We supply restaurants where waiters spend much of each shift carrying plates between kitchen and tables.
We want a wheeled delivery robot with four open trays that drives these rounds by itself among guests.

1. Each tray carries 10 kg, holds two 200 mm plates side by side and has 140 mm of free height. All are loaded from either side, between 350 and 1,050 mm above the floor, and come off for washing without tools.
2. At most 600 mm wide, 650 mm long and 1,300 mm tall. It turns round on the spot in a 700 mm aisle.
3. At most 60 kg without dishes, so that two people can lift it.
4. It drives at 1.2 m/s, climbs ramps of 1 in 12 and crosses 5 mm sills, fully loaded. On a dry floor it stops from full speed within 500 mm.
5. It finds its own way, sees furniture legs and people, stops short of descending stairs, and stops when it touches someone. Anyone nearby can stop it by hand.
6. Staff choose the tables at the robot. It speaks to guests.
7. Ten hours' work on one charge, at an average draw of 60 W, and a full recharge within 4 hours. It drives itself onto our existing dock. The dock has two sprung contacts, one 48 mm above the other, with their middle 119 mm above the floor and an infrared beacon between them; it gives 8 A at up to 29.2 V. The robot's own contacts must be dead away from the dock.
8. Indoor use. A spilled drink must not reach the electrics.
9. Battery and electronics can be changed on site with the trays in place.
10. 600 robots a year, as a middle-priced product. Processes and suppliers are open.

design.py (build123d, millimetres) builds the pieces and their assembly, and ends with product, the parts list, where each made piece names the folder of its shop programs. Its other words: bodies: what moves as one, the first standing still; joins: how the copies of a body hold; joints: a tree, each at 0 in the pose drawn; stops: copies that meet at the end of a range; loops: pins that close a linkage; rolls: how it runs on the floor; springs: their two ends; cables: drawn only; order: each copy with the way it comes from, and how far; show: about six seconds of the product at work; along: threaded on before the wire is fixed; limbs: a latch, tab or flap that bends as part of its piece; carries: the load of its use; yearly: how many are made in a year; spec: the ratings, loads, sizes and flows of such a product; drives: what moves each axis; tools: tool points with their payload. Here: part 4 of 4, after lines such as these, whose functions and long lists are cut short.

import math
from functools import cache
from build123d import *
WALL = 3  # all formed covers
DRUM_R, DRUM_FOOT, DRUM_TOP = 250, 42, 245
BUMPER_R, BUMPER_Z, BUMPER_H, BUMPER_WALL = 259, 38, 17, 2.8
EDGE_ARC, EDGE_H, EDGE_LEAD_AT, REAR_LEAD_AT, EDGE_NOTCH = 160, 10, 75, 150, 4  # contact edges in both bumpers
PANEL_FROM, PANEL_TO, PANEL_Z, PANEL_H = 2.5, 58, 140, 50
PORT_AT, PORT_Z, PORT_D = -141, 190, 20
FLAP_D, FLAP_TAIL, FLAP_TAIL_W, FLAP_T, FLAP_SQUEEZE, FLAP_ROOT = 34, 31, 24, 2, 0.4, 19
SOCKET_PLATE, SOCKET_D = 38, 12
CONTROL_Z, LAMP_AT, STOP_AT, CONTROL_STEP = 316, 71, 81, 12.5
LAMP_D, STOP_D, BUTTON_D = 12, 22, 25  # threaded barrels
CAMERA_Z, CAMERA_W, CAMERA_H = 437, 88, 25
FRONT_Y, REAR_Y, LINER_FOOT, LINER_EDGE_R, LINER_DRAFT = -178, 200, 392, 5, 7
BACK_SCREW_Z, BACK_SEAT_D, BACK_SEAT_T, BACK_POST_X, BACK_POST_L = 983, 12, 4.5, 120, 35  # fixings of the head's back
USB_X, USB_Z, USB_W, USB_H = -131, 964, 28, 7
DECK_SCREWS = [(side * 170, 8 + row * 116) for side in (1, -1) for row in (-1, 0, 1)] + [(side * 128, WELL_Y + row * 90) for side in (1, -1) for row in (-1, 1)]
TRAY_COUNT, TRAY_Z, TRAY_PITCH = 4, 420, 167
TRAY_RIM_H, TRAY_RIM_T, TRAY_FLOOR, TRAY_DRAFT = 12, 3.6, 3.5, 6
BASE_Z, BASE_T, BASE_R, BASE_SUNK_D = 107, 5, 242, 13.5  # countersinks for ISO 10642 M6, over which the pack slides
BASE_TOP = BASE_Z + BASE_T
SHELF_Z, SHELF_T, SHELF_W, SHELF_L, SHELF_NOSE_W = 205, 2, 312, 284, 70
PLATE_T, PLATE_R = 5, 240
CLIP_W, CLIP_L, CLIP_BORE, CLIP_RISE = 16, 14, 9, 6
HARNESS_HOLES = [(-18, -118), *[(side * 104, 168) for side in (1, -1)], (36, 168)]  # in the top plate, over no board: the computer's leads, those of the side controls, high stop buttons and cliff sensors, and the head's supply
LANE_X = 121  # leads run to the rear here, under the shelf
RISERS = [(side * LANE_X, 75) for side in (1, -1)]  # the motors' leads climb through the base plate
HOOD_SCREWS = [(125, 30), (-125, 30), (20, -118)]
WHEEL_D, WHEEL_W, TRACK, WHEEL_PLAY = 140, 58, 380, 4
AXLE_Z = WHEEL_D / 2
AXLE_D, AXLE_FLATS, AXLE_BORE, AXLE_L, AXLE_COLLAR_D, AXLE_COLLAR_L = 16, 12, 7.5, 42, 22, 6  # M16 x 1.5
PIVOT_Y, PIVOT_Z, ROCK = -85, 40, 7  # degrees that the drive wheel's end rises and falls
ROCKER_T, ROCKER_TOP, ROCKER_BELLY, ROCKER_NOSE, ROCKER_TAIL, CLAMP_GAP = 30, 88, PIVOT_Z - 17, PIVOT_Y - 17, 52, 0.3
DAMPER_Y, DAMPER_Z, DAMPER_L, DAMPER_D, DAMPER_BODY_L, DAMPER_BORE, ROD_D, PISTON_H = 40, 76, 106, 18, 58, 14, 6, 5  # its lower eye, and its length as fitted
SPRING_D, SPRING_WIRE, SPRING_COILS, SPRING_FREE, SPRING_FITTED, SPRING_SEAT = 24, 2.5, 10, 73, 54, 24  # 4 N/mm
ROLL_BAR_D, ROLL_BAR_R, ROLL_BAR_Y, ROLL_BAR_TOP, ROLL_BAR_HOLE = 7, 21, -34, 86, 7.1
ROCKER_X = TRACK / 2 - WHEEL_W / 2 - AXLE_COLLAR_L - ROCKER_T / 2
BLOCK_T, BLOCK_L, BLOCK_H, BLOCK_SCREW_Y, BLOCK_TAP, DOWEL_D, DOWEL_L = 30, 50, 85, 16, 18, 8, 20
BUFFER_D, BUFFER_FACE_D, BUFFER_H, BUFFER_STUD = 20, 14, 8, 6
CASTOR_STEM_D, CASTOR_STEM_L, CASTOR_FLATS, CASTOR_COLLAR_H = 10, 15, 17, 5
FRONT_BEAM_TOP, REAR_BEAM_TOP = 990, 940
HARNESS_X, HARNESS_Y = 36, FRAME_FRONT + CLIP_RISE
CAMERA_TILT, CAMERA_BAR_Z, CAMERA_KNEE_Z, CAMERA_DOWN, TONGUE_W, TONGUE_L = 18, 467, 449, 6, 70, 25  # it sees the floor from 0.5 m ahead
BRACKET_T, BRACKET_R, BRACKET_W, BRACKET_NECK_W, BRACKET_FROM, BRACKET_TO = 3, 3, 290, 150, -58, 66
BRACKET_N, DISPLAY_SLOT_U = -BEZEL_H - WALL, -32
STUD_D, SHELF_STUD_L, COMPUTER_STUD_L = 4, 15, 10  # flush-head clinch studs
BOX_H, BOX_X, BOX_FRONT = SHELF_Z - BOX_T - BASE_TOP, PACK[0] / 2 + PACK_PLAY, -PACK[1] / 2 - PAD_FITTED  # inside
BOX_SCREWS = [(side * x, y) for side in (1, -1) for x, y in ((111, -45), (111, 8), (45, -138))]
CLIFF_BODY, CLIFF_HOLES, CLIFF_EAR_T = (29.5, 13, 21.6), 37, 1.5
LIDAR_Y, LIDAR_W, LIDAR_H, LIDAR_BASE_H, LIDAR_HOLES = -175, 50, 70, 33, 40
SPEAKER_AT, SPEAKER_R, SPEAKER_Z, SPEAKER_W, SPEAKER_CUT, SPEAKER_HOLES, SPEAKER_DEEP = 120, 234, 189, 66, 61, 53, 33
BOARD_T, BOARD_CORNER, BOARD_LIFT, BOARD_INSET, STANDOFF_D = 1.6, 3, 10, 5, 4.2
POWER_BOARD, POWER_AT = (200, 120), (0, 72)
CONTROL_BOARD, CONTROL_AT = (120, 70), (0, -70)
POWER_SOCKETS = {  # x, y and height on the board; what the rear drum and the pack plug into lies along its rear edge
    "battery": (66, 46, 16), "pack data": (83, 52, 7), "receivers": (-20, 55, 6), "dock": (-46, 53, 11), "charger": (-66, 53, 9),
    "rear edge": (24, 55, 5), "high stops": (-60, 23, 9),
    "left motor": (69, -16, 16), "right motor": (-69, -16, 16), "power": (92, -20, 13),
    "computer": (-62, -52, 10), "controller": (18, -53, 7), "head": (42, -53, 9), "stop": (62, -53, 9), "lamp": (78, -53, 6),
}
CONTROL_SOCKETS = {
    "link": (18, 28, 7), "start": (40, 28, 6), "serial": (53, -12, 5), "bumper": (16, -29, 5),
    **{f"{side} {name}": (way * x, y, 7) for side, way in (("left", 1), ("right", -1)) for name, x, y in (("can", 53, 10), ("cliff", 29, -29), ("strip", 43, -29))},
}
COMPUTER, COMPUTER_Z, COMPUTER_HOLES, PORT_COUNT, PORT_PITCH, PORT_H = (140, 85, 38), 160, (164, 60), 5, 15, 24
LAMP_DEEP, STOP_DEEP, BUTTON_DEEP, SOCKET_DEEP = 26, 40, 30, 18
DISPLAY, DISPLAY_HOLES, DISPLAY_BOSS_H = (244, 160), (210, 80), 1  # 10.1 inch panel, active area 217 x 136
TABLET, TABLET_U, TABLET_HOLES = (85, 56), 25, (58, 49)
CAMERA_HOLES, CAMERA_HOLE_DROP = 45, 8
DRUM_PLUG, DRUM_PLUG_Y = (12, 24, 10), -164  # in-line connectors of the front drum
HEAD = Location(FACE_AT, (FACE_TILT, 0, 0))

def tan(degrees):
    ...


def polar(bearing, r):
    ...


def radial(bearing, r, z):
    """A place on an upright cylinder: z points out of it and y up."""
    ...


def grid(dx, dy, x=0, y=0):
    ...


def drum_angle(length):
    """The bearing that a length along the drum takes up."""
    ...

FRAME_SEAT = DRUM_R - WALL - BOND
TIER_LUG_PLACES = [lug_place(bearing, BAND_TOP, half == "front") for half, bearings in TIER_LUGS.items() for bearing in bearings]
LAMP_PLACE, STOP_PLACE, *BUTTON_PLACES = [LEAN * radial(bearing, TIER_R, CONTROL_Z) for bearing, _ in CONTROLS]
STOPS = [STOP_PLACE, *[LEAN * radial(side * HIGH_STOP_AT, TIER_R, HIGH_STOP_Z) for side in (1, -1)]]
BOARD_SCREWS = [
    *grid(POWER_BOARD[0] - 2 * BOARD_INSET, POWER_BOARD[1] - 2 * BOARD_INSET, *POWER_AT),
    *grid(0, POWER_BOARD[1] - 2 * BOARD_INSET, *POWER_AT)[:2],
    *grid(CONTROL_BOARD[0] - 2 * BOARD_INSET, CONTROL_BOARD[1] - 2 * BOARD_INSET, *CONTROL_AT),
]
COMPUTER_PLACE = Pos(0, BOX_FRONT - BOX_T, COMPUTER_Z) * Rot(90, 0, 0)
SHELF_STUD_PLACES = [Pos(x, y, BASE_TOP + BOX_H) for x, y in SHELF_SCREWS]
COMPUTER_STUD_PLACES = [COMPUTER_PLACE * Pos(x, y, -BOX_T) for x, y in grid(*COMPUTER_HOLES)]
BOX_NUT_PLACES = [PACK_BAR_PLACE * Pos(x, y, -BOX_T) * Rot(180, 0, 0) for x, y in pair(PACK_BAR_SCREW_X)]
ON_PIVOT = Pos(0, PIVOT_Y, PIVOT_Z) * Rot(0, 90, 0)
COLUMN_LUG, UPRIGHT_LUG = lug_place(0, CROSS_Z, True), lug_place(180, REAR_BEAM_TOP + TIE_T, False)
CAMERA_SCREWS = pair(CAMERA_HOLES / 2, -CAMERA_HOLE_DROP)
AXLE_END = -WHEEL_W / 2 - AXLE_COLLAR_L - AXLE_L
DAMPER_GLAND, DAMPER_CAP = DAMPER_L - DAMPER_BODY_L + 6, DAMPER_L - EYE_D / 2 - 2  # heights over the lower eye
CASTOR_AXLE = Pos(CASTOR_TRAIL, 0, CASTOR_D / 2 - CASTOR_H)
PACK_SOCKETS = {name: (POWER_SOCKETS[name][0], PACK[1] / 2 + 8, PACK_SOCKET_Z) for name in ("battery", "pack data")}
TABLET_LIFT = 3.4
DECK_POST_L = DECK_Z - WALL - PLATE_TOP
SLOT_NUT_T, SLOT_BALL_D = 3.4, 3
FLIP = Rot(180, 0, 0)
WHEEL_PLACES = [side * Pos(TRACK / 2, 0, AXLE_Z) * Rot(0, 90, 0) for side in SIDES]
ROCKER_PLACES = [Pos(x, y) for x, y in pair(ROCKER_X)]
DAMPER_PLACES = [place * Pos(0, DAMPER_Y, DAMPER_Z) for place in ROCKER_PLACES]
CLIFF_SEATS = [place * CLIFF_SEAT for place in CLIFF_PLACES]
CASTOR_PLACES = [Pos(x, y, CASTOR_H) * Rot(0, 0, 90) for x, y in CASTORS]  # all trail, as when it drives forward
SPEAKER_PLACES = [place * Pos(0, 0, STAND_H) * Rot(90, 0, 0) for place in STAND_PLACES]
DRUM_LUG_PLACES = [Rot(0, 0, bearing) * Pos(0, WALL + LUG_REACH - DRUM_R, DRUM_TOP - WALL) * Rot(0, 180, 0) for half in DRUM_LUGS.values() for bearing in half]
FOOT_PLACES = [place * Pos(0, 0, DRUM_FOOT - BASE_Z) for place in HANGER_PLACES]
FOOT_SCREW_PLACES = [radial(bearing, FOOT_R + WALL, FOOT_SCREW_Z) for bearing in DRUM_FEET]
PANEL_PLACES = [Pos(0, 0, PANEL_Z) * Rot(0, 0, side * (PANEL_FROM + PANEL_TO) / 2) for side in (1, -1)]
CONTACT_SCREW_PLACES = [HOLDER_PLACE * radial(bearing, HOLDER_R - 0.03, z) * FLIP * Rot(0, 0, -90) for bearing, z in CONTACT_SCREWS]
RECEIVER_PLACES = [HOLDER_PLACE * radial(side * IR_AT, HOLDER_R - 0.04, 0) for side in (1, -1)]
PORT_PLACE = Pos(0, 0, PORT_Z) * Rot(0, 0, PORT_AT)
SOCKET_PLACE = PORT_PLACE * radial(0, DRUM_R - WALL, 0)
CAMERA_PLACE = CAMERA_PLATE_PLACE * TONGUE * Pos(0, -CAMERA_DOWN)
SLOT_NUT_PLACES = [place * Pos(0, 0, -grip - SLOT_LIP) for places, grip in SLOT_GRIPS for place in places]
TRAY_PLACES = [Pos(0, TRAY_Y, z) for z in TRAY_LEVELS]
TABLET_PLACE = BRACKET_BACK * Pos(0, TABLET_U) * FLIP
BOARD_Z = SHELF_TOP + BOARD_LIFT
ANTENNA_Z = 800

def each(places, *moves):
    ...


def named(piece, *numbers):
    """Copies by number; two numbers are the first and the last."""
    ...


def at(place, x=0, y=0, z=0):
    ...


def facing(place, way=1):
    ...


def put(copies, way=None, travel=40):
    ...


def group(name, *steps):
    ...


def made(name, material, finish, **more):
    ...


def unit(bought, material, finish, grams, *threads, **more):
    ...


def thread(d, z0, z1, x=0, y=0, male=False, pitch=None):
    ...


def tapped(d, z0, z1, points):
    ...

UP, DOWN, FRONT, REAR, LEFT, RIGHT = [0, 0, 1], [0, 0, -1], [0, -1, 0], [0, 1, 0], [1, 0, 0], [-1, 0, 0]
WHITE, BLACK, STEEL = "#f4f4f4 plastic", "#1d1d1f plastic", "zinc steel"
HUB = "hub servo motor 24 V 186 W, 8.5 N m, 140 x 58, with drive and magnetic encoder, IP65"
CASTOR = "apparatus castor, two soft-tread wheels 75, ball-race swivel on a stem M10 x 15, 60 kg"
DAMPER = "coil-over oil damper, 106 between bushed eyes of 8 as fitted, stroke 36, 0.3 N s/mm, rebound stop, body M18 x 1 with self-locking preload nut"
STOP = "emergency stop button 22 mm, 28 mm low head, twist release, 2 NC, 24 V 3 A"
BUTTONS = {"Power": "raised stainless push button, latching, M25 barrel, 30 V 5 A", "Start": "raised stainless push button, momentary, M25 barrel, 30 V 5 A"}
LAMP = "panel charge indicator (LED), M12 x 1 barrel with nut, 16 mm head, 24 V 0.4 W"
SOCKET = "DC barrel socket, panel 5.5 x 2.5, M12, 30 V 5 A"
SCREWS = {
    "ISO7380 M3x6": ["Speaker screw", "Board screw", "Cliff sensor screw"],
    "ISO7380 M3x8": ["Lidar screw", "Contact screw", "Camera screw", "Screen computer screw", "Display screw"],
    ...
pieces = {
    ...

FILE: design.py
    **made("Rocker", "aluminium 6061-T6", "anodised aluminium"),
    **made("Axle cap", "steel C45", STEEL),
    **made("Damper post", "aluminium 6061-T6", "aluminium"),
    **made("Wheel spring", "spring steel", "blackened steel"),
    **made("Roll bar", "spring steel", "blackened steel"),
    **made("Castor bar", "aluminium 6061-T6", "aluminium"),
    **made("Pivot block", "aluminium 6061-T6", "aluminium"),
    **made("Pivot shaft", "stainless steel 303", "stainless steel"),
    **made("Stiffener", "aluminium 5052-H32", "aluminium"),
    **made("Front beam", "aluminium 6063-T6", "anodised aluminium"),
    **made("Rear beam", "aluminium 6063-T6", "anodised aluminium"),
    **made("Cross member", "steel DC01", STEEL),
    **made("Rear cap", "steel DC01", STEEL),
    **made("Camera plate", "steel DC01", STEEL),
    **made("Head bracket", "structural steel S355", STEEL),
    **made("Tray bracket", "structural steel S355", "black paint"),
    **made("Tray carrier", "aluminium 5052-H32", "black paint"),
    **made("Power board", "FR4", "green"),
    **made("Motion controller", "FR4", "green"),
    **made("Front drum", "ABS", WHITE),
    **made("Rear drum", "ABS", WHITE),
    **made("Light panel", "acrylic", "#d5e3f3 plastic"),
    **made("Panel frame", "ABS", WHITE),
    **made("Side strip", "ABS", "#8f9194 plastic"),
    **made("Bumper", "rubber EPDM", "#cfd0d2 rubber"),
    **made("Front cover", "ABS", WHITE),
    **made("Rear cover", "ABS", WHITE),
    **made("Gap strip", "ABS", WHITE),
    **made("Shell lug", "ABS", WHITE),
    **made("Drum foot", "ABS", BLACK),
    **made("Column boss", "ABS", WHITE),
    **made("Upright boss", "ABS", WHITE),
    **made("Floor pane", "acrylic", "#4f8f80 plastic"),
    **made("Charging strip", "brass C260", "gold"),
    **made("Contact holder", "ABS V0", BLACK),
    **made("Socket plate", "ABS V0", BLACK),
    **made("Port flap", "TPU", "#66686b rubber"),
    **made("Band", "ABS", "#aab0b6 paint"),
    **made("Front shell", "ABS", WHITE),
    **made("Rear shell", "ABS", WHITE),
    **made("Camera collar", "ABS", WHITE),
    **made("Front liner", "ABS", BLACK),
    **made("Head back", "ABS", BLACK),
    **made("Rear liner", "ABS", BLACK),
    **made("Deck", "ABS", BLACK),
    **made("Chin", "ABS", WHITE),
    **made("Bezel", "PC-ABS", "#4a4a4d plastic"),
    **made("Tray", "PC-ABS", BLACK),
    "Hub motor stator": unit(HUB, "steel", "steel", 1650, thread(AXLE_D, AXLE_END, AXLE_END + AXLE_L - ROCKER_T + 1, male=True, pitch=1.5)),
    "Hub motor rotor": unit(HUB, "aluminium", "black paint", 1300),
    "Hub motor tyre": unit(HUB, "polyurethane rubber", "dark grey rubber", 320),
    "Hub motor bearing": unit(HUB, "bearing steel", "steel", 40),
    "Axle nut": {"bought": "ISO4035 M16x1.5"},
    "Pivot bush": unit("flanged composite bush 16 x 18 x 12, flange 24", "mild steel strip with sintered bronze and PTFE lining", "tin-plated steel", 6.3),
    "Pivot washer": unit("large or penny washer ISO7093 M8, 24 x 2, zinc steel", "mild steel", STEEL, 6.2),
    "Block dowel": {"bought": f"ISO2338 {DOWEL_D}x{DOWEL_L}"},
    "Bump stop": unit("rubber buffer 20 x 8, one stud M6 x 6", "rubber", "black rubber", 7, thread(6, 0, BUFFER_STUD, male=True)),
    "Castor stem": unit(CASTOR, "zinc steel", STEEL, 32, thread(CASTOR_STEM_D, 0, CASTOR_STEM_L, male=True)),
    "Castor hood": unit(CASTOR, "pa6", "black plastic", 75),
    "Castor wheel": unit(CASTOR, "pa6", "dark grey plastic", 65),
    "Damper body": unit(DAMPER, "aluminium", "black anodised aluminium", 28, thread(DAMPER_D, DAMPER_CAP, DAMPER_CAP - 26, male=True, pitch=1)),
    "Damper rod": unit(DAMPER, "steel", "chrome", 40),
    "Damper nut": unit(DAMPER, "aluminium", "anodised aluminium", 3.3, thread(DAMPER_D, 0, 5, pitch=1)),
    "Damper pin": unit("shoulder screw 8 x 30, M6, ISO 7379, 12.9", "alloy steel", "blackened steel", 19, thread(6, -11, 0, male=True)),
    "Damper pin nut": {"bought": "ISO7040 M6"},
    "Damper spacer": unit("round spacer 14 x 8.2 x 8, plain, nylon", "pa6", "white plastic", 0.9),
    "Damper screw": unit("shoulder screw 8 x 20, M6, ISO 7379, 12.9", "alloy steel", "blackened steel", 15, thread(6, -11, 0, male=True)),
    **{f"{side} rim seal": unit("self-adhesive closed-cell EPDM foam tape 10 x 3", "foam", "black foam", 2.5) for side in ("Left", "Right")},
    "Drum plug": unit("in-line connector, 4-way, keyed and latched, 5 A, in a self-adhesive holder", "pa6", "black plastic", 4),
    "Battery": unit("LiFePO4 battery pack 25.6 V 25 Ah, with protection board, thermistor and CAN gauge", "pvc", "#2f8fc4 plastic", 6000),
    "Cliff sensor": unit("infrared distance sensor, 200 to 1500 mm, 5 V 0.17 W", "ABS", "black plastic", 5),
    "Cliff lead collar": unit("self-adhesive closed-cell EPDM foam ring 24 x 10 x 3", "foam", "black foam", 0.2),
    "Bumper switch": unit("ribbon switch 10 x 3, 710 long, with end resistor, 24 V 1 A", "pvc", "black plastic", 30),
    "Lidar": unit("2D lidar 905 nm, 270 degrees, 12 V 4 W", "pc", "black plastic", 130, *tapped(3, 0, 7, grid(LIDAR_HOLES, LIDAR_HOLES))),
    "Computer": unit("fanless navigation computer 12 V 15 W, with Wi-Fi and stereo amplifier", "aluminium", "black anodised aluminium", 800),
    "Screen computer": unit("Android board 5 V 5 W, 2 GB, 16 GB", "FR4", "green", 60),
    "Display": unit("10.1 inch touch display 5 V 3 W", "glass", "#3a3a3d plastic", 620, *tapped(3, 0, 6, grid(*DISPLAY_HOLES))),
    "Depth camera": unit("depth camera, USB 5 V 2 W", "aluminium", "#121214 plastic", 70, *tapped(3, 0, 6, CAMERA_SCREWS)),
    "Speaker": unit("full-range loudspeaker 66 x 66 x 33, 4 ohm, 10 W peak", "zinc steel", "black paint", 138),
    "LED strip": unit("side-emitting LED strip 12 V 2 W, self-adhesive", "silicone", "white plastic", 9),
    "Dock receiver": unit("infrared receiver 5 mm in a holder, 3.3 V", "pc", "black plastic", 1),
    "Antenna": unit("self-adhesive Wi-Fi antenna", "FR4", "black plastic", 3),
    "Service socket": unit("USB panel socket 5 V", "pa6", "black plastic", 6),
    "Contact sleeve": unit("round spacer 5 x 3.2 x 4, plain, tinned brass", "brass", "tin", 0.4),
    "Ring terminal": unit("ring terminal M3, 2.5 mm2", "copper", "tin", 1),
    "Charge socket": unit(SOCKET, "pa6", "black plastic", 4, thread(SOCKET_D, -12, 0, male=True, pitch=1)),
    "Charge socket nut": unit(SOCKET, "brass", "nickel", 1.5, thread(SOCKET_D, 0, 3, pitch=1)),
    "Charge lamp": unit(LAMP, "brass", "#5c2428 plastic", 8, thread(LAMP_D, -12, 0, male=True, pitch=1)),
    "Charge lamp nut": unit(LAMP, "brass", "nickel", 2, thread(LAMP_D, 0, 3, pitch=1)),
    "Stop button body": unit(STOP, "pa6", "#6b4a4d plastic", 36, thread(STOP_D, -12, 0, male=True, pitch=1.5)),
    "Stop button head": unit(STOP, "pa6", "#8c1c26 plastic", 8),
    "Stop button nut": unit(STOP, "pa6", "grey plastic", 3, thread(STOP_D, 0, 5, pitch=1.5)),
    **{f"{name} button body": unit(button, "stainless steel 304", "stainless steel", 36, thread(BUTTON_D, -12, 0, male=True, pitch=1)) for name, button in BUTTONS.items()},
    **{f"{name} button cap": unit(button, "stainless steel 304", "stainless steel", 8) for name, button in BUTTONS.items()},
    **{f"{name} button nut": unit(button, "brass", "nickel", 7, thread(BUTTON_D, 0, 4, pitch=1)) for name, button in BUTTONS.items()},

    **{f"{name} bushing": unit(f"nylon snap bushing for a 20 mm hole, {t} mm panel", "pa6", "black plastic", 1, flexible=True) for name, t in (("Plate", PLATE_T), ("Head", BRACKET_T))},
    "Cable clip": unit("self-adhesive cable clamp with strap, for bundles to 9 mm", "pa6", "black plastic", 1),
    **{
        name: unit(f"hexagon standoff M4 x {length}, female-female, 7 across flats, brass", "brass", "brass", round(length / 3), thread(4, 0, 10), thread(4, length, length - 10))
        for name, length in (("Deck standoff", DECK_POST_L), ("Head post", BACK_POST_L))
    },
    "Slot nut": unit("spring-ball T-slot nut for 20 mm profile, slot 6, M5, steel", "mild steel", STEEL, 3.3, thread(5, 0.9, -SLOT_NUT_T)),
    "Box nut": {"bought": "CLINCH M4"},
    "Ear nut": {"bought": "CLINCH M4"},
    "Shelf stud": {"bought": f"STUD M4x{SHELF_STUD_L}"},
    "Computer stud": {"bought": f"STUD M4x{COMPUTER_STUD_L}"},
    "Shelf nut": {"bought": "ISO4032 M4"},
    "Computer nut": {"bought": "ISO4032 M4"},
    "Bracket nut": {"bought": "CLINCH M4"},
    "Lug washer": {"bought": "ISO7089 M3"},
    "Board standoff": {"bought": f"STANDOFF M3x{BOARD_LIFT}"},
    **{name: {"bought": size} for size, names in SCREWS.items() for name in names},
}
for name in ("Deck screw", "Slot screw", "Tray screw", "Liner screw", "Head back screw"):
    pieces[name]["finish"] = "blackened steel"

bodies, joints, stops, loops, springs, rolling = {"frame": ["Base plate-1"]}, [], [], [], [], []
for k, (side, eye) in enumerate(zip(("left", "right"), DAMPER_PLACES), 1):
    rocker, wheel, suspension, damper, rod = [f"{side} {name}" for name in ("rocker", "wheel", "suspension", "damper", "damper rod")]
    bodies[rocker] = [
        *[f"{piece}-{k}" for piece in ("Rocker", "Hub motor stator", "Axle cap", "Axle nut", "Damper pin", "Damper pin nut", "Roll bar screw")],
        *[copy for piece in ("Cap screw", "Pivot bush") for copy in named(piece, 2 * k - 1, 2 * k)],
    ]
    bodies[damper], bodies[rod] = [f"Damper body-{k}", f"Damper nut-{k}"], [f"Damper rod-{k}"]
    bodies[wheel] = [f"Hub motor rotor-{k}", f"Hub motor tyre-{k}", *named("Hub motor bearing", 2 * k - 1, 2 * k)]
    joints += [
        # The floor sets it: above 0 the drive wheel rides up against its spring
        {"name": suspension, "type": "hinge", "on": "frame", "moves": rocker, "at": at(ROCKER_PLACES[k - 1] * ON_PIVOT), "axis": LEFT, "range": [-ROCK, ROCK], "holds_by": "load"},
        {"name": wheel, "type": "hinge", "on": rocker, "moves": wheel, "at": at(WHEEL_PLACES[k - 1]), "axis": LEFT},
        {"name": f"{damper} swing", "type": "hinge", "on": "frame", "moves": damper, "at": at(eye, z=DAMPER_L), "axis": LEFT},
        {"name": f"{damper} stroke", "type": "slide", "on": damper, "moves": rod, "at": at(eye, z=DAMPER_GLAND), "axis": UP},
    ]
    loops.append({"between": [rod, rocker], "at": at(eye), "axis": LEFT})
    springs.append({"copy": f"Wheel spring-{k}", "from": [rod, at(eye, z=SPRING_SEAT)], "to": [damper, at(eye, z=SPRING_SEAT + SPRING_FITTED)]})
    stops += [
        {"joint": suspension, "at": ROCK, "between": [f"Rocker-{k}", f"Bump stop-{k}"]},
        {"joint": suspension, "at": -ROCK, "between": [f"Damper rod-{k}", f"Damper body-{k}"]},
    ]
    rolling.append([wheel, f"Hub motor tyre-{k}"])
bodies["left rocker"].append("Roll bar-1")
springs.append({"copy": "Roll bar-1", "from": ["left rocker", [ROCKER_X, ROLL_BAR_Y, ROLL_BAR_TOP]], "to": ["right rocker", [-ROCKER_X, ROLL_BAR_Y, ROLL_BAR_TOP]]})
for k, place in enumerate(CASTOR_PLACES, 1):
    bodies[f"castor {k}"] = [f"Castor hood-{k}"]
    joints.append({"name": f"castor {k} swivel", "type": "hinge", "on": "frame", "moves": f"castor {k}", "at": at(place), "axis": UP})
    for n in (2 * k - 1, 2 * k):
        bodies[f"castor wheel {n}"] = [f"Castor wheel-{n}"]
        joints.append({"name": f"castor wheel {n}", "type": "hinge", "on": f"castor {k}", "moves": f"castor wheel {n}", "at": at(place * CASTOR_AXLE), "axis": LEFT})
        rolling.append([f"castor wheel {n}", f"Castor wheel-{n}"])
for name, place, moving, fixed, stroke in (
    *[(f"stop button {k}", stop, f"Stop button head-{k}", f"Stop button body-{k}", 4) for k, stop in enumerate(STOPS, 1)],
    ("power button", BUTTON_PLACES[0], "Power button cap-1", "Power button body-1", 3),
    ("start button", BUTTON_PLACES[1], "Start button cap-1", "Start button body-1", 3),
):
    bodies[name] = [moving]
    joints.append({"name": name, "type": "slide", "on": "frame", "moves": name, "at": at(place), "axis": facing(place, -1), "range": [0, stroke], "holds_by": [moving, fixed]})

FRONT_DRUM_LUGS, REAR_DRUM_LUGS = named("Shell lug", 1, 5), named("Shell lug", 6, 10)
FRONT_SHELL_LUGS, REAR_SHELL_LUGS = named("Shell lug", 11, 16) + ["Shell lug-19"], named("Shell lug", 17, 18) + ["Shell lug-20"]
FRONT_FEET, REAR_FEET = named("Drum foot", 1, 3), named("Drum foot", 4, 6)
SEALS = ["Left rim seal-1", "Right rim seal-1"]
BONDED = {
    "Front drum-1": FRONT_DRUM_LUGS + FRONT_FEET + named("Panel frame", 1, 2) + named("Side strip", 1, 2) + ["Bumper-1"],
    **{f"Panel frame-{k}": [f"Light panel-{k}", f"LED strip-{k}"] for k in (1, 2)},
    "Bumper-1": ["Bumper switch-1"],
    "Bumper-2": ["Bumper switch-2"],
    "Rear drum-1": REAR_DRUM_LUGS + REAR_FEET + ["Contact holder-1", "Socket plate-1", "Bumper-2", "Port flap-1"],  # only the flap's tail is bonded
    "Contact holder-1": named("Dock receiver", 1, 2),
    "Rear cover-1": ["Gap strip-1", "Floor pane-1"],
    "Front shell-1": FRONT_SHELL_LUGS + named("Column boss", 1, 6) + ["Camera collar-1"] + SEALS,
    "Rear shell-1": REAR_SHELL_LUGS + named("Upright boss", 1, 6) + SEALS,
    "Front liner-1": ["Service socket-1"],
    "Rear liner-1": named("Antenna", 1, 2),
    "Battery box-1": ["Battery pad-1"] + named("Top pad", 1, 2),
    "Base plate-1": named("Drum plug", 1, 2),
    "Top plate-1": named("Cliff lead collar", 1, 2),
    "Shelf-1": named("Cable clip", 3, 6),
    "Camera plate-1": ["Cable clip-1"],
    "Cross member-1": ["Cable clip-2"],
}
joins = [[copy, host, "glue"] for host, copies in BONDED.items() for copy in copies]
joins += [[f"Pivot bush-{n}", f"Rocker-{(n + 1) // 2}", "press"] for n in range(1, 5)]
joins += [[f"Block dowel-{n}", f"Pivot block-{n}", "press"] for n in (1, 2)]
joins += [[f"Tray-{n}", f"Tray carrier-{n}", "rests"] for n in range(1, TRAY_COUNT + 1)]
BOX_FITTINGS = named("Shelf stud", 1, 4) + named("Computer stud", 1, 4) + named("Box nut", 1, 2)
joins += [[copy, "Board drawer-1", "press"] for copy in named("Board standoff", 1, len(BOARD_SCREWS))]  # self-clinching, as are the nuts and studs
joins += [[copy, "Battery box-1", "press"] for copy in BOX_FITTINGS]
joins += [[copy, "Shelf-1", "press"] for copy in named("Ear nut", 1, 2)]
joins += [[f"Bracket nut-{n}", f"Tray bracket-{(n + 1) // 2}", "press"] for n in range(1, 4 * TRAY_COUNT + 1)]
SNAPPED = {"Base plate-1": named("Plate bushing", 1, 2), "Top plate-1": named("Plate bushing", 3, 6), "Head bracket-1": ["Head bushing-1"]}
joins += [[copy, host, "snap"] for host, copies in SNAPPED.items() for copy in copies]
FLAP_BOX = [[-FLAP_ROOT, -DRUM_R - 2 * FLAP_T, -FLAP_D], [FLAP_D, 2 * WALL - DRUM_R, FLAP_D]]
limbs = [{"name": "port flap", "of": "Port flap-1", "box": FLAP_BOX, "at": at(PORT_PLACE * radial(-drum_angle(FLAP_ROOT), DRUM_R + FLAP_T / 2, 0)), "axis": DOWN, "range": [0, 120]}]


def inward(places, copies, travel=30):
    """Lugs and the like, each brought to its shell from the middle of the robot."""
    return [put(copy, [round(v, 4) for v in (-Vector(place.position.X, place.position.Y)).normalized()], travel) for place, copy in zip(places, copies)]


def along(places, copies, travel=30, way=1):
    """Screws and fittings, each put in along its own axis."""
    return [put(copy, facing(place, way), travel) for place, copy in zip(places, copies)]


def castor(k):
    return put([f"Castor stem-{k}", f"Castor hood-{k}", *named("Castor wheel", 2 * k - 1, 2 * k)], DOWN)


def rocker_set(k):
    out = [LEFT, RIGHT][k - 1]
    return [
        group(
            f"rocker {k}",
            put(f"Rocker-{k}"),
            put(f"Pivot bush-{2 * k - 1}", LEFT),
            put(f"Pivot bush-{2 * k}", RIGHT),
        ),
        put(f"@rocker {k}", out, 240),
        put(f"Pivot washer-{k}", out),
        put(f"Pivot screw-{k}", out),
        put(f"Damper post-{k}", UP),
        put(named("Damper post screw", 2 * k - 1, 2 * k), DOWN, 90),
        group(f"damper {k}", put([f"Damper body-{k}", f"Damper rod-{k}"]), put(f"Wheel spring-{k}", UP, 100), put(f"Damper nut-{k}", UP)),
        put(f"@damper {k}", UP, 130),
        put(f"Damper pin-{k}", out, 50),
        put(f"Damper pin nut-{k}", [RIGHT, LEFT][k - 1]),
        put(f"Damper spacer-{k}", UP),
        put(f"Damper screw-{k}", out),
    ]


def wheel_set(k):
    return [
        put([f"Hub motor stator-{k}", f"Hub motor rotor-{k}", f"Hub motor tyre-{k}", *named("Hub motor bearing", 2 * k - 1, 2 * k)], DOWN, 130),
        put(f"Axle nut-{k}", [RIGHT, LEFT][k - 1]),
        put(f"Axle cap-{k}", DOWN, 80),
        put(named("Cap screw", 2 * k - 1, 2 * k), DOWN, 70),
    ]


def tray_set(k):
    """From the lowest up, so that nothing stands over a carrier while it is screwed down."""
    steps = []
    for n, way in ((2 * k - 1, REAR), (2 * k, FRONT)):
        steps += [
            group(f"bracket {n}", put(f"Tray bracket-{n}"), put(named("Bracket nut", 2 * n - 1, 2 * n), DOWN)),
            put(f"@bracket {n}", way),
            put(named("Slot screw", 2 * n - 1, 2 * n), way, 20),
        ]
    carrier, tray = [{"put": [f"{piece}-{k}"], "path": [[0, 0, 10], [-520, 0, 0]]} for piece in ("Tray carrier", "Tray")]
    return [*steps, carrier, {"put": named("Tray screw", 4 * k - 3, 4 * k), "path": [[0, 0, 30], [-400, 0, 0]]}, tray]


def speaker_set(k):
    place, screws = SPEAKER_PLACES[k - 1], named("Speaker screw", 4 * k - 3, 4 * k)
    return [
        put(f"Speaker stand-{k}", UP, 220),
        put(named("Stand screw", 2 * k - 1, 2 * k), UP, 20),
        put(f"Speaker-{k}", facing(place), 50),
        put(screws, facing(place), 20),
    ]


def cliff_set(k):
    way = facing(CLIFF_SEATS[k - 1])
    return [
        group(f"cliff {k}", put(f"Cliff stand-{k}"), put(f"Cliff sensor-{k}", way), put(named("Cliff sensor screw", 2 * k - 1, 2 * k), way)),
        put(f"@cliff {k}", DOWN),
        put(named("Cliff stand screw", 2 * k - 1, 2 * k), UP),
        put(f"Cliff lead collar-{k}", UP),
    ]


FACE_OUT, FACE_IN = facing(HEAD), facing(HEAD, -1)
order = [
    put("Base plate-1"),
    put(named("Castor bar", 1, 2), DOWN),
    *[step for k in (1, 2) for step in (group(f"pivot block {k}", put(f"Pivot block-{k}"), put(f"Block dowel-{k}", UP)), put(f"@pivot block {k}", DOWN))],
    put("Pivot shaft-1", LEFT, 420),
    put(named("Block screw", 1, 4) + named("Castor bar screw", 1, 4), UP),
    put(named("Shaft set screw", 1, 2) + named("Bump stop", 1, 2), DOWN),
    put(named("Post", 1, 4), UP),
    put(named("Post screw", 1, 4), DOWN, 25),
    *[castor(k) for k in range(1, 5)],
    *rocker_set(1),
    *rocker_set(2),
    put("Roll bar-1", DOWN),
    put(named("Roll bar screw", 1, 2), LEFT, 30),
    *wheel_set(1),
    *wheel_set(2),
    put(named("Drum hanger", 1, 6), DOWN, 110),
    put(named("Hanger screw", 1, 12), UP),
    put(named("Wheel housing", 1, 2) + named("Drum plug", 1, 2) + named("Plate bushing", 1, 2), UP, 90),
    put(named("Housing screw", 1, 4), UP),
    group(
        "battery box",
        put("Battery box-1"),
        *along(each(SHELF_STUD_PLACES + COMPUTER_STUD_PLACES, FLIP) + BOX_NUT_PLACES, BOX_FITTINGS),
        put("Battery pad-1", REAR, 260),
        put(named("Top pad", 1, 2), DOWN, 100),
    ),
    put("@battery box", UP, 180),
    put(named("Box screw", 1, len(BOX_SCREWS)), UP),
    *speaker_set(1),
    *speaker_set(2),
    group(
        "shelf",
        put("Shelf-1"),
        put(named("Ear nut", 1, 2), FRONT),
        put(named("Cable clip", 3, 6), DOWN),
        put("Lidar-1", UP),
        put(named("Lidar screw", 1, 4), DOWN),
    ),
    put("@shelf", UP, 100),
    put(named("Drawer guide", 1, 2), UP),
    put(named("Shelf nut", 1, 4), UP),
    group(
        "upper frame",
        put("Top plate-1"),
        put(named("Plate bushing", 3, 6), UP),
        *cliff_set(1),
        *cliff_set(2),
        put("Band-1", UP),
        put(named("Front beam", 1, 2) + named("Rear beam", 1, 2), UP),
        put(named("Beam screw", 1, 8), DOWN),
        put(named("Slot nut", 1, len(SLOT_NUT_PLACES)), UP, 720),
        put(named("Stiffener", 1, 2), UP, 90),
        put(named("Stiffener screw", 1, 4), UP),
        put(named("Stiffener screw", 5, 8), LEFT),
        put(named("Stiffener screw", 9, 12), RIGHT),
        put(named("Deck standoff", 1, len(DECK_SCREWS)), UP),
        put(named("Deck screw", 1, len(DECK_SCREWS)), DOWN),
        put("Bay hood-1", DOWN),
        put(named("Hood screw", 1, len(HOOD_SCREWS)) + named("Drain pipe", 1, 2), DOWN, 60),
    ),
    put("@upper frame", UP, 260),
    put(named("Post screw", 5, 8), UP),
    group("camera", put("Camera plate-1"), put("Depth camera-1", facing(CAMERA_PLACE)), put(named("Camera screw", 1, 2), facing(CAMERA_PLACE, -1)), put("Cable clip-1", REAR)),
    put("@camera", FRONT, 60),
    put("Cross member-1", FRONT, 60),
    put(named("Tie screw", 1, 4), FRONT),
    put("Cable clip-2", REAR),
    put("Rear cap-1", UP),
    put(named("Beam top screw", 1, 4), UP),
    group(
        "front shell",
        put("Front shell-1"),
        *inward(TIER_LUG_PLACES[:6] + [COLUMN_LUG], FRONT_SHELL_LUGS),
        put(named("Column boss", 1, 6), REAR),
        put("Camera collar-1", FRONT),
        put("Charge lamp-1", facing(LAMP_PLACE)),
        put("Charge lamp nut-1", facing(LAMP_PLACE, -1)),
        *along(STOPS, [[f"Stop button body-{k}", f"Stop button head-{k}"] for k in (1, 2, 3)], 60),
        *along(STOPS, named("Stop button nut", 1, 3), 50, -1),
        *along(BUTTON_PLACES, [[f"{name} button body-1", f"{name} button cap-1"] for name in BUTTONS], 50),
        *along(BUTTON_PLACES, [f"{name} button nut-1" for name in BUTTONS], 40, -1),
    ),
    put("@front shell", FRONT, 400),
    group("rear shell", put("Rear shell-1"), *inward(TIER_LUG_PLACES[6:] + [UPRIGHT_LUG], REAR_SHELL_LUGS), put(named("Upright boss", 1, 6), FRONT)),
    put("@rear shell", REAR, 160),
    put(named("Lug washer", 1, 10), UP),
    put(named("Lug screw", 1, 8) + named("Top lug screw", 1, 2), UP),
    put(SEALS[0], RIGHT, 20),
    put(SEALS[1], LEFT, 20),
    put("Deck-1", UP, 700),
    put(named("Deck screw", len(DECK_SCREWS) + 1, 2 * len(DECK_SCREWS)), UP),
    group("head bracket", put("Head bracket-1"), put(named("Head post", 1, 2), FACE_IN), put(named("Head post screw", 1, 2), FACE_OUT)),
    put("@head bracket", UP, 60),
    put("Head bushing-1", UP, 20),
    put(named("Beam top screw", 5, 8), UP, 20),
    put("Screen computer-1", FACE_IN, 30),
    put(named("Screen computer screw", 1, 4), FACE_IN, 12),
    put("Display-1", FACE_OUT),
    put(named("Display screw", 1, 4), FACE_IN, 20),
    put("Chin-1", FACE_OUT, 120),
    put("Bezel-1", FACE_OUT, 60),
    put(named("Bezel screw", 1, 4), FACE_IN, 20),
    group("front liner", put("Front liner-1"), put("Service socket-1", FRONT, 60)),
    {"put": ["@front liner"], "path": [[0, 170, 0], [450, 0, 0]]},
    group("rear liner", put("Rear liner-1"), put(named("Antenna", 1, 2), REAR, 60)),
    {"put": ["@rear liner"], "path": [[0, -80, 0], [400, 0, 0]]},
    put(named("Liner screw", 1, 6), REAR, 20),
    put(named("Liner screw", 7, 12), FRONT, 20),
    *[step for k in range(1, TRAY_COUNT + 1) for step in tray_set(k)],
    # What is serviced goes on last, with the robot on its wheels: the head's back, the computer, the boards, the pack and both halves of the drum.
    put("Head back-1", REAR, 160),
    put(named("Slot screw", 4 * TRAY_COUNT + 1, 4 * TRAY_COUNT + 2), REAR, 20),
    put(named("Head back screw", 1, 2), FACE_IN, 20),
    put("Computer-1", FRONT, 130),
    put(named("Computer nut", 1, 4), FRONT, 20),
    group(
        "drawer",
        put("Board drawer-1"),
        put(named("Board standoff", 1, len(BOARD_SCREWS)), DOWN),
        put(["Power board-1", "Motion controller-1"], UP),
        put(named("Board screw", 1, len(BOARD_SCREWS)), UP),
    ),
    put("@drawer", REAR, 380),
    put(named("Drawer screw", 1, 2), REAR, 20),
    put("Battery-1", REAR, 400),
    put("Battery bar-1", REAR, 140),
    put(named("Battery bar screw", 1, 2), REAR, 20),
    group(
        "front drum",
        put("Front drum-1"),
        *inward(DRUM_LUG_PLACES[:5] + FOOT_PLACES[:3], FRONT_DRUM_LUGS + FRONT_FEET),
        *[put(f"{piece}-{k}", facing(place * Rot(turn, 0, 0))) for piece, turn in (("Panel frame", -90), ("Light panel", 90), ("LED strip", -90)) for k, place in enumerate(PANEL_PLACES, 1)],
        put("Side strip-1", RIGHT),
        put("Side strip-2", LEFT),
        put("Bumper-1", DOWN),
        put("Bumper switch-1", DOWN),
        put("Front cover-1", UP),
        put(named("Cover screw", 1, 5), UP),
    ),
    put("@front drum", FRONT, 300),
    group(
        "rear drum",
        put("Rear drum-1"),
        *inward(DRUM_LUG_PLACES[5:] + FOOT_PLACES[3:], REAR_DRUM_LUGS + REAR_FEET),
        put(named("Charging strip", 1, 2), REAR),
        put("Contact holder-1", FRONT),
        *along(CONTACT_SCREW_PLACES, named("Contact sleeve", 1, 2)),
        *along(CONTACT_SCREW_PLACES, named("Ring terminal", 1, 2)),
        *along(CONTACT_SCREW_PLACES, named("Contact screw", 1, 4)),
        *along(RECEIVER_PLACES, named("Dock receiver", 1, 2), way=-1),
        put("Socket plate-1", facing(SOCKET_PLACE, -1)),
        put("Charge socket-1", facing(SOCKET_PLACE)),
        put("Charge socket nut-1", facing(SOCKET_PLACE, -1)),
        put("Port flap-1", facing(SOCKET_PLACE)),
        put("Bumper-2", DOWN),
        put("Bumper switch-2", DOWN),
        put("Rear cover-1", UP),
        put("Floor pane-1", DOWN),
        put(named("Cover screw", 6, 10), UP),
        put("Gap strip-1", UP),
    ),
    put("@rear drum", REAR, 300),
    *along(FOOT_SCREW_PLACES, named("Drum screw", 1, 6), 50),
]


def lead(d, finish, *corners, body="frame"):
    """A cable in straight runs between corners; if it starts on a moving body, its first bend goes with that body and its second is left free."""
    corners = [Vector(*corner) for corner in corners]
    ways = [(b - a).normalized() for a, b in zip(corners, corners[1:])]
    points = []
    for corner, u, v in zip(corners[1:], ways, ways[1:]):
        leg = CABLE_BEND * d * tan(u.get_angle(v) / 2)
        points += [("frame", corner - u * leg, u), ("frame", corner + v * leg, v)]
    points = [(body, corners[0], ways[0]), *points, ("frame", corners[-1], ways[-1])]
    points = [(body if k < 3 else on, point, way) for k, (on, point, way) in enumerate(points) if body == "frame" or k != 3]
    return {"d": d, "finish": f"{finish} rubber", "through": [[on, [round(v, 2) for v in point], [round(v, 4) for v in way]] for on, point, way in points]}


def beside(corners, offset):
    """The corners of a cable that runs parallel to these, at an offset across the first run."""
    corners, offset = [Vector(*corner) for corner in corners], Vector(*offset)
    ways = [(b - a).normalized() for a, b in zip(corners, corners[1:])]
    moved = [corners[0] + offset]
    for corner, u, v in zip(corners[1:], ways, ways[1:] + ways[-1:]):
        mitre = offset - u * (offset.dot(v) / (1 + u.dot(v)))
        moved.append(corner + mitre)
        offset = mitre - v * mitre.dot(v)
    return [tuple(point) for point in moved]


def plug(name, z, dx=0, dy=0):
    """Comes down from the height z into a board's socket."""
    (x, y, height), centre = (POWER_SOCKETS[name], POWER_AT) if name in POWER_SOCKETS else (CONTROL_SOCKETS[name], CONTROL_AT)
    return [(centre[0] + x + dx, centre[1] + y + dy, level) for level in (z, BOARD_Z + BOARD_T + height)]


def lane(hole, dx, dy, *heights):
    return [(hole[0] + dx, hole[1] + dy, z) for z in heights]


def port(way, k, z):
    """Leaves the k-th socket from the top at one end of the computer, and rises to z in front of the shelf."""
    x, y, level = at(COMPUTER_PLACE, way * (COMPUTER[0] / 2 + 3), (PORT_COUNT // 2 - k) * PORT_PITCH, PORT_H)
    return [(x, y, level), *[(x + way * (17 + 6 * k), y, height) for height in (level, z)]]


def to_tower(way, k, dx, dy, z):
    """From the computer over the shelf at the height z, and up through the top plate ahead of the drawer."""
    return [*port(way, k, z), *lane(MIDDLE, dx, dy, z, PLATE_LEVEL)]


def by_lane(way, turn, y, name):
    """Joins the bundle under the shelf at y, rises behind the drawer and runs forward to its socket; turn is its place in the bundle."""
    dx, dz = polar(turn, BUNDLE_R)
    x, rear, z = way * (LANE_X + dx), LANE_RISE_Y - dz, LEAD_LEVELS[name.split()[-1]]
    return [(x, y, LANE_Z + dz), (x, rear, LANE_Z + dz), (x, rear, z), *plug(name, z)]


def drum_plug(way, turn, end, run):
    """Leaves the front (-1) or the rear end of an in-line connector."""
    x = way * (LANE_X + polar(turn, BUNDLE_R)[0])
    return [(x, DRUM_PLUG_Y + end * (DRUM_PLUG[1] / 2 + out), BASE_TOP + DRUM_PLUG[2] / 2) for out in (0, run)]


def through_drum_plug(d, finish, start, way, turn, run, name):
    """Both halves of a lead from the front drum: its service loop hangs down to an in-line connector."""
    ahead, behind = drum_plug(way, turn, -1, run), drum_plug(way, turn, 1, run)
    return [lead(d, finish, *start, (*start[-1][:2], ahead[0][2]), *reversed(ahead)), lead(d, finish, *behind, *by_lane(way, turn, behind[1][1], name))]


def from_control(place, deep, x, dx, dy, name):
    """From a side control between the deck's standoffs, in the plane x, and down behind the drawer."""
    start, z = out_of(place, deep), LEAD_LEVELS[name]
    return [*start, (x, start[1][1] + 25, CONTROL_Z), (x, SIDE[1] - 30 + dy, CONTROL_Z), *lane(SIDE, dx, dy, CONTROL_Z, z), *plug(name, z)]


def from_cliff(seat, hole, way, name):
    """From a cliff sensor's plug in an arch that lets the sensor be lowered, over the top plate, and down behind the drawer."""
    start, z = [at(seat, 0, CLIFF_BODY[1] / 2 + ahead, 2) for ahead in (4, 28)], LEAD_LEVELS["cliff"]
    drop = lane(hole, way * 6, -3, start[1][2], z)
    return [*start, *drop, *lane(drop[1], 0, -40, z), *plug(name, z)]


def service_loop(first, last, top):
    """Slack that lets a half of the drum be drawn off and unplugged: down at one place and up again at another."""
    return [(*first, top), (*first, LOOP_FOOT), (*last, LOOP_FOOT)]


def out_of(place, deep, run=16):
    """Leaves the back of a fitting along its axis."""
    return [at(place, z=-deep), at(place, z=-deep - run)]


def up_column(side):
    """Climbs behind the camera and through the clips between the front beams and enters the screen computer from below."""
    x = side * (TABLET[0] / 2 - 7)
    climb = ((12, PLATE_LEVEL), (12, CAMERA_Z - 15), (0, CAMERA_BAR_Z - 15), (0, FRONT_BEAM_TOP + 18))
    return [*[(HARNESS_X + side * 2.1, HARNESS_Y + back, z) for back, z in climb], at(TABLET_PLACE, x, 37, TABLET_PORT), at(TABLET_PLACE, x, 15, TABLET_PORT)]


def to_rear_socket(name, d, start, x, dx=0):
    """From a fitting of the rear drum, by a service loop in the plane x, to the power board."""
    step = 2 * CABLE_BEND * d + 2
    y = start[-1][1]
    return [*start, (start[-1][0], y, LOOP_TOP), *service_loop((x, y - step), (x, y - 2 * step), LOOP_TOP), (x, y - 2 * step, BOARD_LEVEL), *plug(name, BOARD_LEVEL, dx)]


CABLE_BEND, TABLET_PORT = 3.4, TABLET_LIFT + BOARD_T + 3.5
LOOP_FOOT, LOOP_TOP, SHELF_LEVEL, LINK_LEVEL, BOARD_LEVEL, PLATE_LEVEL = 124, 214, 221, 242, 248, 306
LANE_Z, LANE_RISE_Y, BUNDLE_R, MOTOR_LANE_Z, MOTOR_RISE_Y = SHELF_Z - CLIP_RISE, 158, 2.3, 187, 170
LEAD_LEVELS = {"cliff": 242, "power": 246, "computer": 246, "black": 250, "serial": 252, "red": 256, "start": 260, "bumper": 264, "stop": 264, "lamp": 270, "grey": 274, "strip": 276}  # over the boards
MIDDLE, SIDE, RIGHT_SIDE, BACK = HARNESS_HOLES
AXLE_TIP = TRACK / 2 + AXLE_END
PACK_PLUG, PACK_DATA = [(x, y, BASE_TOP + z) for x, y, z in PACK_SOCKETS.values()]
CAMERA_LEAD = [at(CAMERA_PLACE, 0, -CAMERA_HOLE_DROP, -deep) for deep in (0, 30)]
POWER_LEAD, SERIAL_LEAD, LIDAR_LEAD = port(-1, 3, 0)[:2], port(1, 1, 0)[:2], port(1, 0, SHELF_LEVEL)
EDGE_LEAD = [(*polar(EDGE_LEAD_AT, r), z) for r, z in ((BUMPER_R - 6, DRUM_FOOT - 2), (BASE_R + 2.5, DRUM_FOOT - 2), (BASE_R + 2.5, LOOP_FOOT))]

# Rails
#   Battery 25.6 V, 25 Ah: 2 x 4 mm2 to the power board's XT60, 30 A fuse and shunt; 19 A rated, 50 A for 2 s. Its gauge reports on CAN.
#   Drives 25.6 V: a 22 ohm resistor charges their capacitors, and the feed relay then bridges it. Each wheel has its own 20 A fuse,
#     30 A DC relay, XT60 and 2 x 2.5 mm2; 8 A rated and 24 A peak. Both outputs are measured, so a welded contact is found at each start.
#   Charge 29.2 V: 8 A from the dock strips or 4 A from the hand socket, through a 15 A fuse. Each inlet has its own diodes,
#     so the strips stay dead; either lights the lamp and tells the motion controller, which then does not drive.
#   Logic 25.6 V, 5 A fuse: through the latching power button to both converters and the relays' coils; 3 A at most.
#   12 V, 5 A converter, 4.1 A at most: computer 1.25 A, which also feeds the lidar 0.35 A, the camera 0.15 A and both speakers 1.95 A;
#     motion controller, cliff sensors and LED strips 0.4 A.
#   5 V, 3 A converter: screen computer and display 1.6 A.
#   Ground is bonded to the chassis at one point, a plated screw hole of the power board. No plug fits a socket with another use.
# Loads and inputs
#   Hub motors: drive and encoder inside; power from the power board, CAN and the stop line from the motion controller, through the axle.
#     They have no brake and hold electrically. Without power the wheel relays put 2.2 ohm across each drive, which brakes it through
#     its diodes: the robot can be pushed, and creeps at about 0.4 m/s on a ramp of 5 degrees.
#   Stop buttons, in series: one NC contact of each tells both drives and the motion controller to brake, which takes 0.75 s from 1.2 m/s on a dry floor
#     (1.1 s on a wet one) and feeds the battery. The other starts two timers, which drop the wheel relays and the feed relay after 1 s.
#   Start button, front contact edge, cliff sensors, LED strips: motion controller; dock receivers, rear contact edge: the same, by way of the power board.
#   Lidar, camera, speakers, antennas: computer. Display and service socket: screen computer.
# Every lead reaches the boards from behind the drawer, so it is long enough to be plugged with its socket drawn out past the band:
#   the motion controller's first, then, with the drawer half in, the power board's.
cables = [
    *[lead(3.6, colour, *[(PACK_PLUG[0] + dx, PACK_PLUG[1] + dy, z) for dy, z in ((0, PACK_PLUG[2]), (24, PACK_PLUG[2]), (24, BOARD_LEVEL))], *plug("battery", BOARD_LEVEL, dx)) for colour, dx in (("red", -3.6), ("black", 3.6))],
    lead(3, "grey", PACK_DATA, *lane(PACK_DATA, 0, 24, PACK_DATA[2], BOARD_LEVEL), *plug("pack data", BOARD_LEVEL)),
    *[lead(3, colour, *to_rear_socket("dock", 3, [at(place, 15, 0, 2.4), at(place, 24, 0, 2.4), at(place, 40, -way * 2, 12)], way * 4 - 46, way * 2.5)) for colour, way, place in zip(("red", "black"), (1, -1), CONTACT_SCREW_PLACES)],
    lead(4, "black", at(SOCKET_PLACE, z=-SOCKET_DEEP), *service_loop(out_of(SOCKET_PLACE, SOCKET_DEEP)[1][:2], (-72, 180), PORT_Z), (-72, 180, BOARD_LEVEL), *plug("charger", BOARD_LEVEL)),
    lead(4, "black", *POWER_LEAD, *by_lane(-1, 270, -100, "computer")),
    lead(4, "black", *reversed(plug("head", BOARD_LEVEL)), *lane(BACK, 0, 0, BOARD_LEVEL, PLATE_LEVEL), *up_column(1)),
    lead(4.5, "grey", *reversed(plug("controller", LINK_LEVEL)), *plug("link", LINK_LEVEL)),
    lead(3.5, "grey", *SERIAL_LEAD, *by_lane(1, 270, -100, "serial")),
    lead(4, "grey", *LIDAR_LEAD, (LIDAR_LEAD[-1][0], -118, SHELF_LEVEL), (0, -118, SHELF_LEVEL), (0, LIDAR_Y + LIDAR_W / 2 + 8, SHELF_LEVEL)),
    lead(4, "grey", *to_tower(-1, 0, 1, -4, SHELF_LEVEL), (0, CAMERA_LEAD[1][1], PLATE_LEVEL), *reversed(CAMERA_LEAD)),
    lead(4, "blue", *to_tower(-1, 1, 0, 1, SHELF_LEVEL + 6), (HARNESS_X - 10, MIDDLE[1], PLATE_LEVEL), *up_column(-1)),
    lead(1.5, "grey", *[at(TABLET_PLACE, 0, y, z) for y, z in ((TABLET[1] / 2 + 1, TABLET_LIFT + BOARD_T / 2), (TABLET_U - DISPLAY_SLOT_U, TABLET_LIFT + BOARD_T / 2), (TABLET_U - DISPLAY_SLOT_U, -BRACKET_T - DISPLAY_BOSS_H))]),
    lead(3, "grey", *[(x, FRONT_Y - WALL - 6, USB_Z) for x in (USB_X + USB_W / 2 + 2, -95)], at(TABLET_PLACE, -95, 0, TABLET_PORT), at(TABLET_PLACE, -TABLET[0] / 2, 0, TABLET_PORT)),
    lead(2.5, "black", *from_control(LAMP_PLACE, LAMP_DEEP, 138, -3.5, -4.5, "lamp")),
    lead(4.5, "yellow", *from_control(STOP_PLACE, STOP_DEEP, 145, -1, -1.5, "stop")),
    lead(4, "black", *from_control(BUTTON_PLACES[0], BUTTON_DEEP, 152, 2.5, 1.5, "power")),
    lead(3, "grey", *from_control(BUTTON_PLACES[1], BUTTON_DEEP, 159, -1.5, 6, "start")),
    # The high stop buttons: from the left to the right one ahead of the beams, then down the column and behind the drawer
    lead(4, "yellow", *[at(STOPS[k], x, 0, -15) for k, x in ((1, -10), (1, -29), (2, 29), (2, 10))]),
    lead(4, "yellow", at(STOPS[2], 0, -10, -30), (-79, -199, CONTROL_Z + 2), *lane(RIGHT_SIDE, 2, 3, CONTROL_Z + 2, LEAD_LEVELS["stop"]), *plug("high stops", LEAD_LEVELS["stop"])),
    lead(1.5, "yellow", *to_rear_socket("rear edge", 1.5, [(*polar(REAR_LEAD_AT, r), DRUM_FOOT - 2) for r in (BUMPER_R - 6, BASE_R + 2.5)], 24)),
    *through_drum_plug(1.5, "yellow", [*EDGE_LEAD, (*polar(EDGE_LEAD_AT - 8, 232), LOOP_TOP - 14), (143, -190, LOOP_TOP - 14)], 1, 0, 24, "bumper"),
]

for k, (side, way) in enumerate((("left", 1), ("right", -1))):
    bow = [(way * x, y, AXLE_Z) for x, y in ((AXLE_TIP, 0), (AXLE_TIP - 20, 0), (AXLE_TIP - 20, RISERS[k][1]))] + lane(RISERS[k], 0, 0, AXLE_Z, MOTOR_LANE_Z)
    bow += lane((way * LANE_X, MOTOR_RISE_Y), 0, 0, MOTOR_LANE_Z, SHELF_LEVEL)
    for colour, turn, name, dy in (("red", 0, "motor", 3.6), ("black", 120, "motor", -3.6), ("grey", 240, "can", 0)):
        (*run, riser), z = beside(bow, (0, *polar(turn, 1.8))), LEAD_LEVELS[colour]
        cables.append(lead(3, colour, *run, (*riser[:2], z), *plug(f"{side} {name}", z, dy=dy), body=f"{side} rocker"))
    strip = [(*polar(way * bearing, r), z) for bearing, r, z in ((PANEL_TO - 2, FRAME_SEAT - WALL - 1.6, PANEL_Z), (PANEL_TO, FRAME_SEAT - WALL - 3, PANEL_Z), (PANEL_TO + 2, 215, LOOP_TOP))]
    speaker = [*port(way, PORT_COUNT - 1, 0)[:2], *[(way * x, y, z) for x, y, z in ((BOX_X + 5.5, -100, 130), (BOX_X + 5.5, 63, 170), (ROCKER_X, 63, SPEAKER_Z))]]
    cables += [
        lead(2.5, "black", *out_of(SPEAKER_PLACES[k], SPEAKER_DEEP, 10), *reversed(speaker)),
        *through_drum_plug(2.5, "white", [*strip, (way * 144, -183, LOOP_TOP)], way, 90, 16, f"{side} strip"),
        lead(2.5, "grey", *from_cliff(CLIFF_SEATS[k], (SIDE, RIGHT_SIDE)[k], way, f"{side} cliff")),
        lead(2, "grey", *to_rear_socket("receivers", 2, out_of(RECEIVER_PLACES[1 - k], 6), way * 13.5, way * 2)),
        lead(1.2, "black", *to_tower(way, 2, way * 3, 5.5, SHELF_LEVEL + 12), *[(way * 14, REAR_Y + WALL + y, z) for y, z in ((6, PLATE_LEVEL), (6, ANTENNA_Z - 90), (0.7, ANTENNA_Z - 50), (0.7, ANTENNA_Z - 40))]),
    ]

product = {
    "name": "Four-tray restaurant delivery robot",
    "yearly": 600,
    "pieces": pieces,
    "bodies": bodies,
    "joins": joins,
    "joints": joints,
    "loops": loops,
    "springs": springs,
    "stops": stops,
    "limbs": limbs,
    "rolls": {"along": FRONT, "wheels": rolling},
    "drives": [{"joint": f"{side} wheel", "by": [f"Hub motor stator-{k}", f"Hub motor rotor-{k}"], "rated": 8.5, "peak": 25.5, "speed": 1260, "brake": False} for k, side in enumerate(("left", "right"), 1)],
    "tools": [{"on": f"Tray-{k}", "at": at(place, z=TRAY_FLOOR), "payload_kg": 10} for k, place in enumerate(TRAY_PLACES, 1)],
    "carries": [{"on": [copy], "newtons": 100} for copy in named("Tray", 1, TRAY_COUNT)],
    "cables": cables,
    "order": order,
    "show": [
        {"move": {"start button": 3}, "seconds": 0.3},
        {"move": {"start button": 0}, "light": True, "seconds": 0.3},
        {"move": {"roll": 400}, "seconds": 1},
        {"move": {"roll": 440, "left suspension": ROCK, "right suspension": ROCK}, "seconds": 0.3},
        {"move": {"roll": 500, "left suspension": 0, "right suspension": 0}, "seconds": 0.3},
        {"move": {"roll": 900}, "seconds": 1},
        {"move": {f"castor {k} swivel": 180 for k in range(1, 5)}, "seconds": 0.8},
        {"move": {"roll": 0}, "seconds": 2.2},
        {"move": {f"castor {k} swivel": 0 for k in range(1, 5)}, "seconds": 0.6},
    ],
    "spec": {"grams": 48000, "size": [518, 557, 1170], "volts": 25.6, "watts": 60, "run_hours": 10},
}
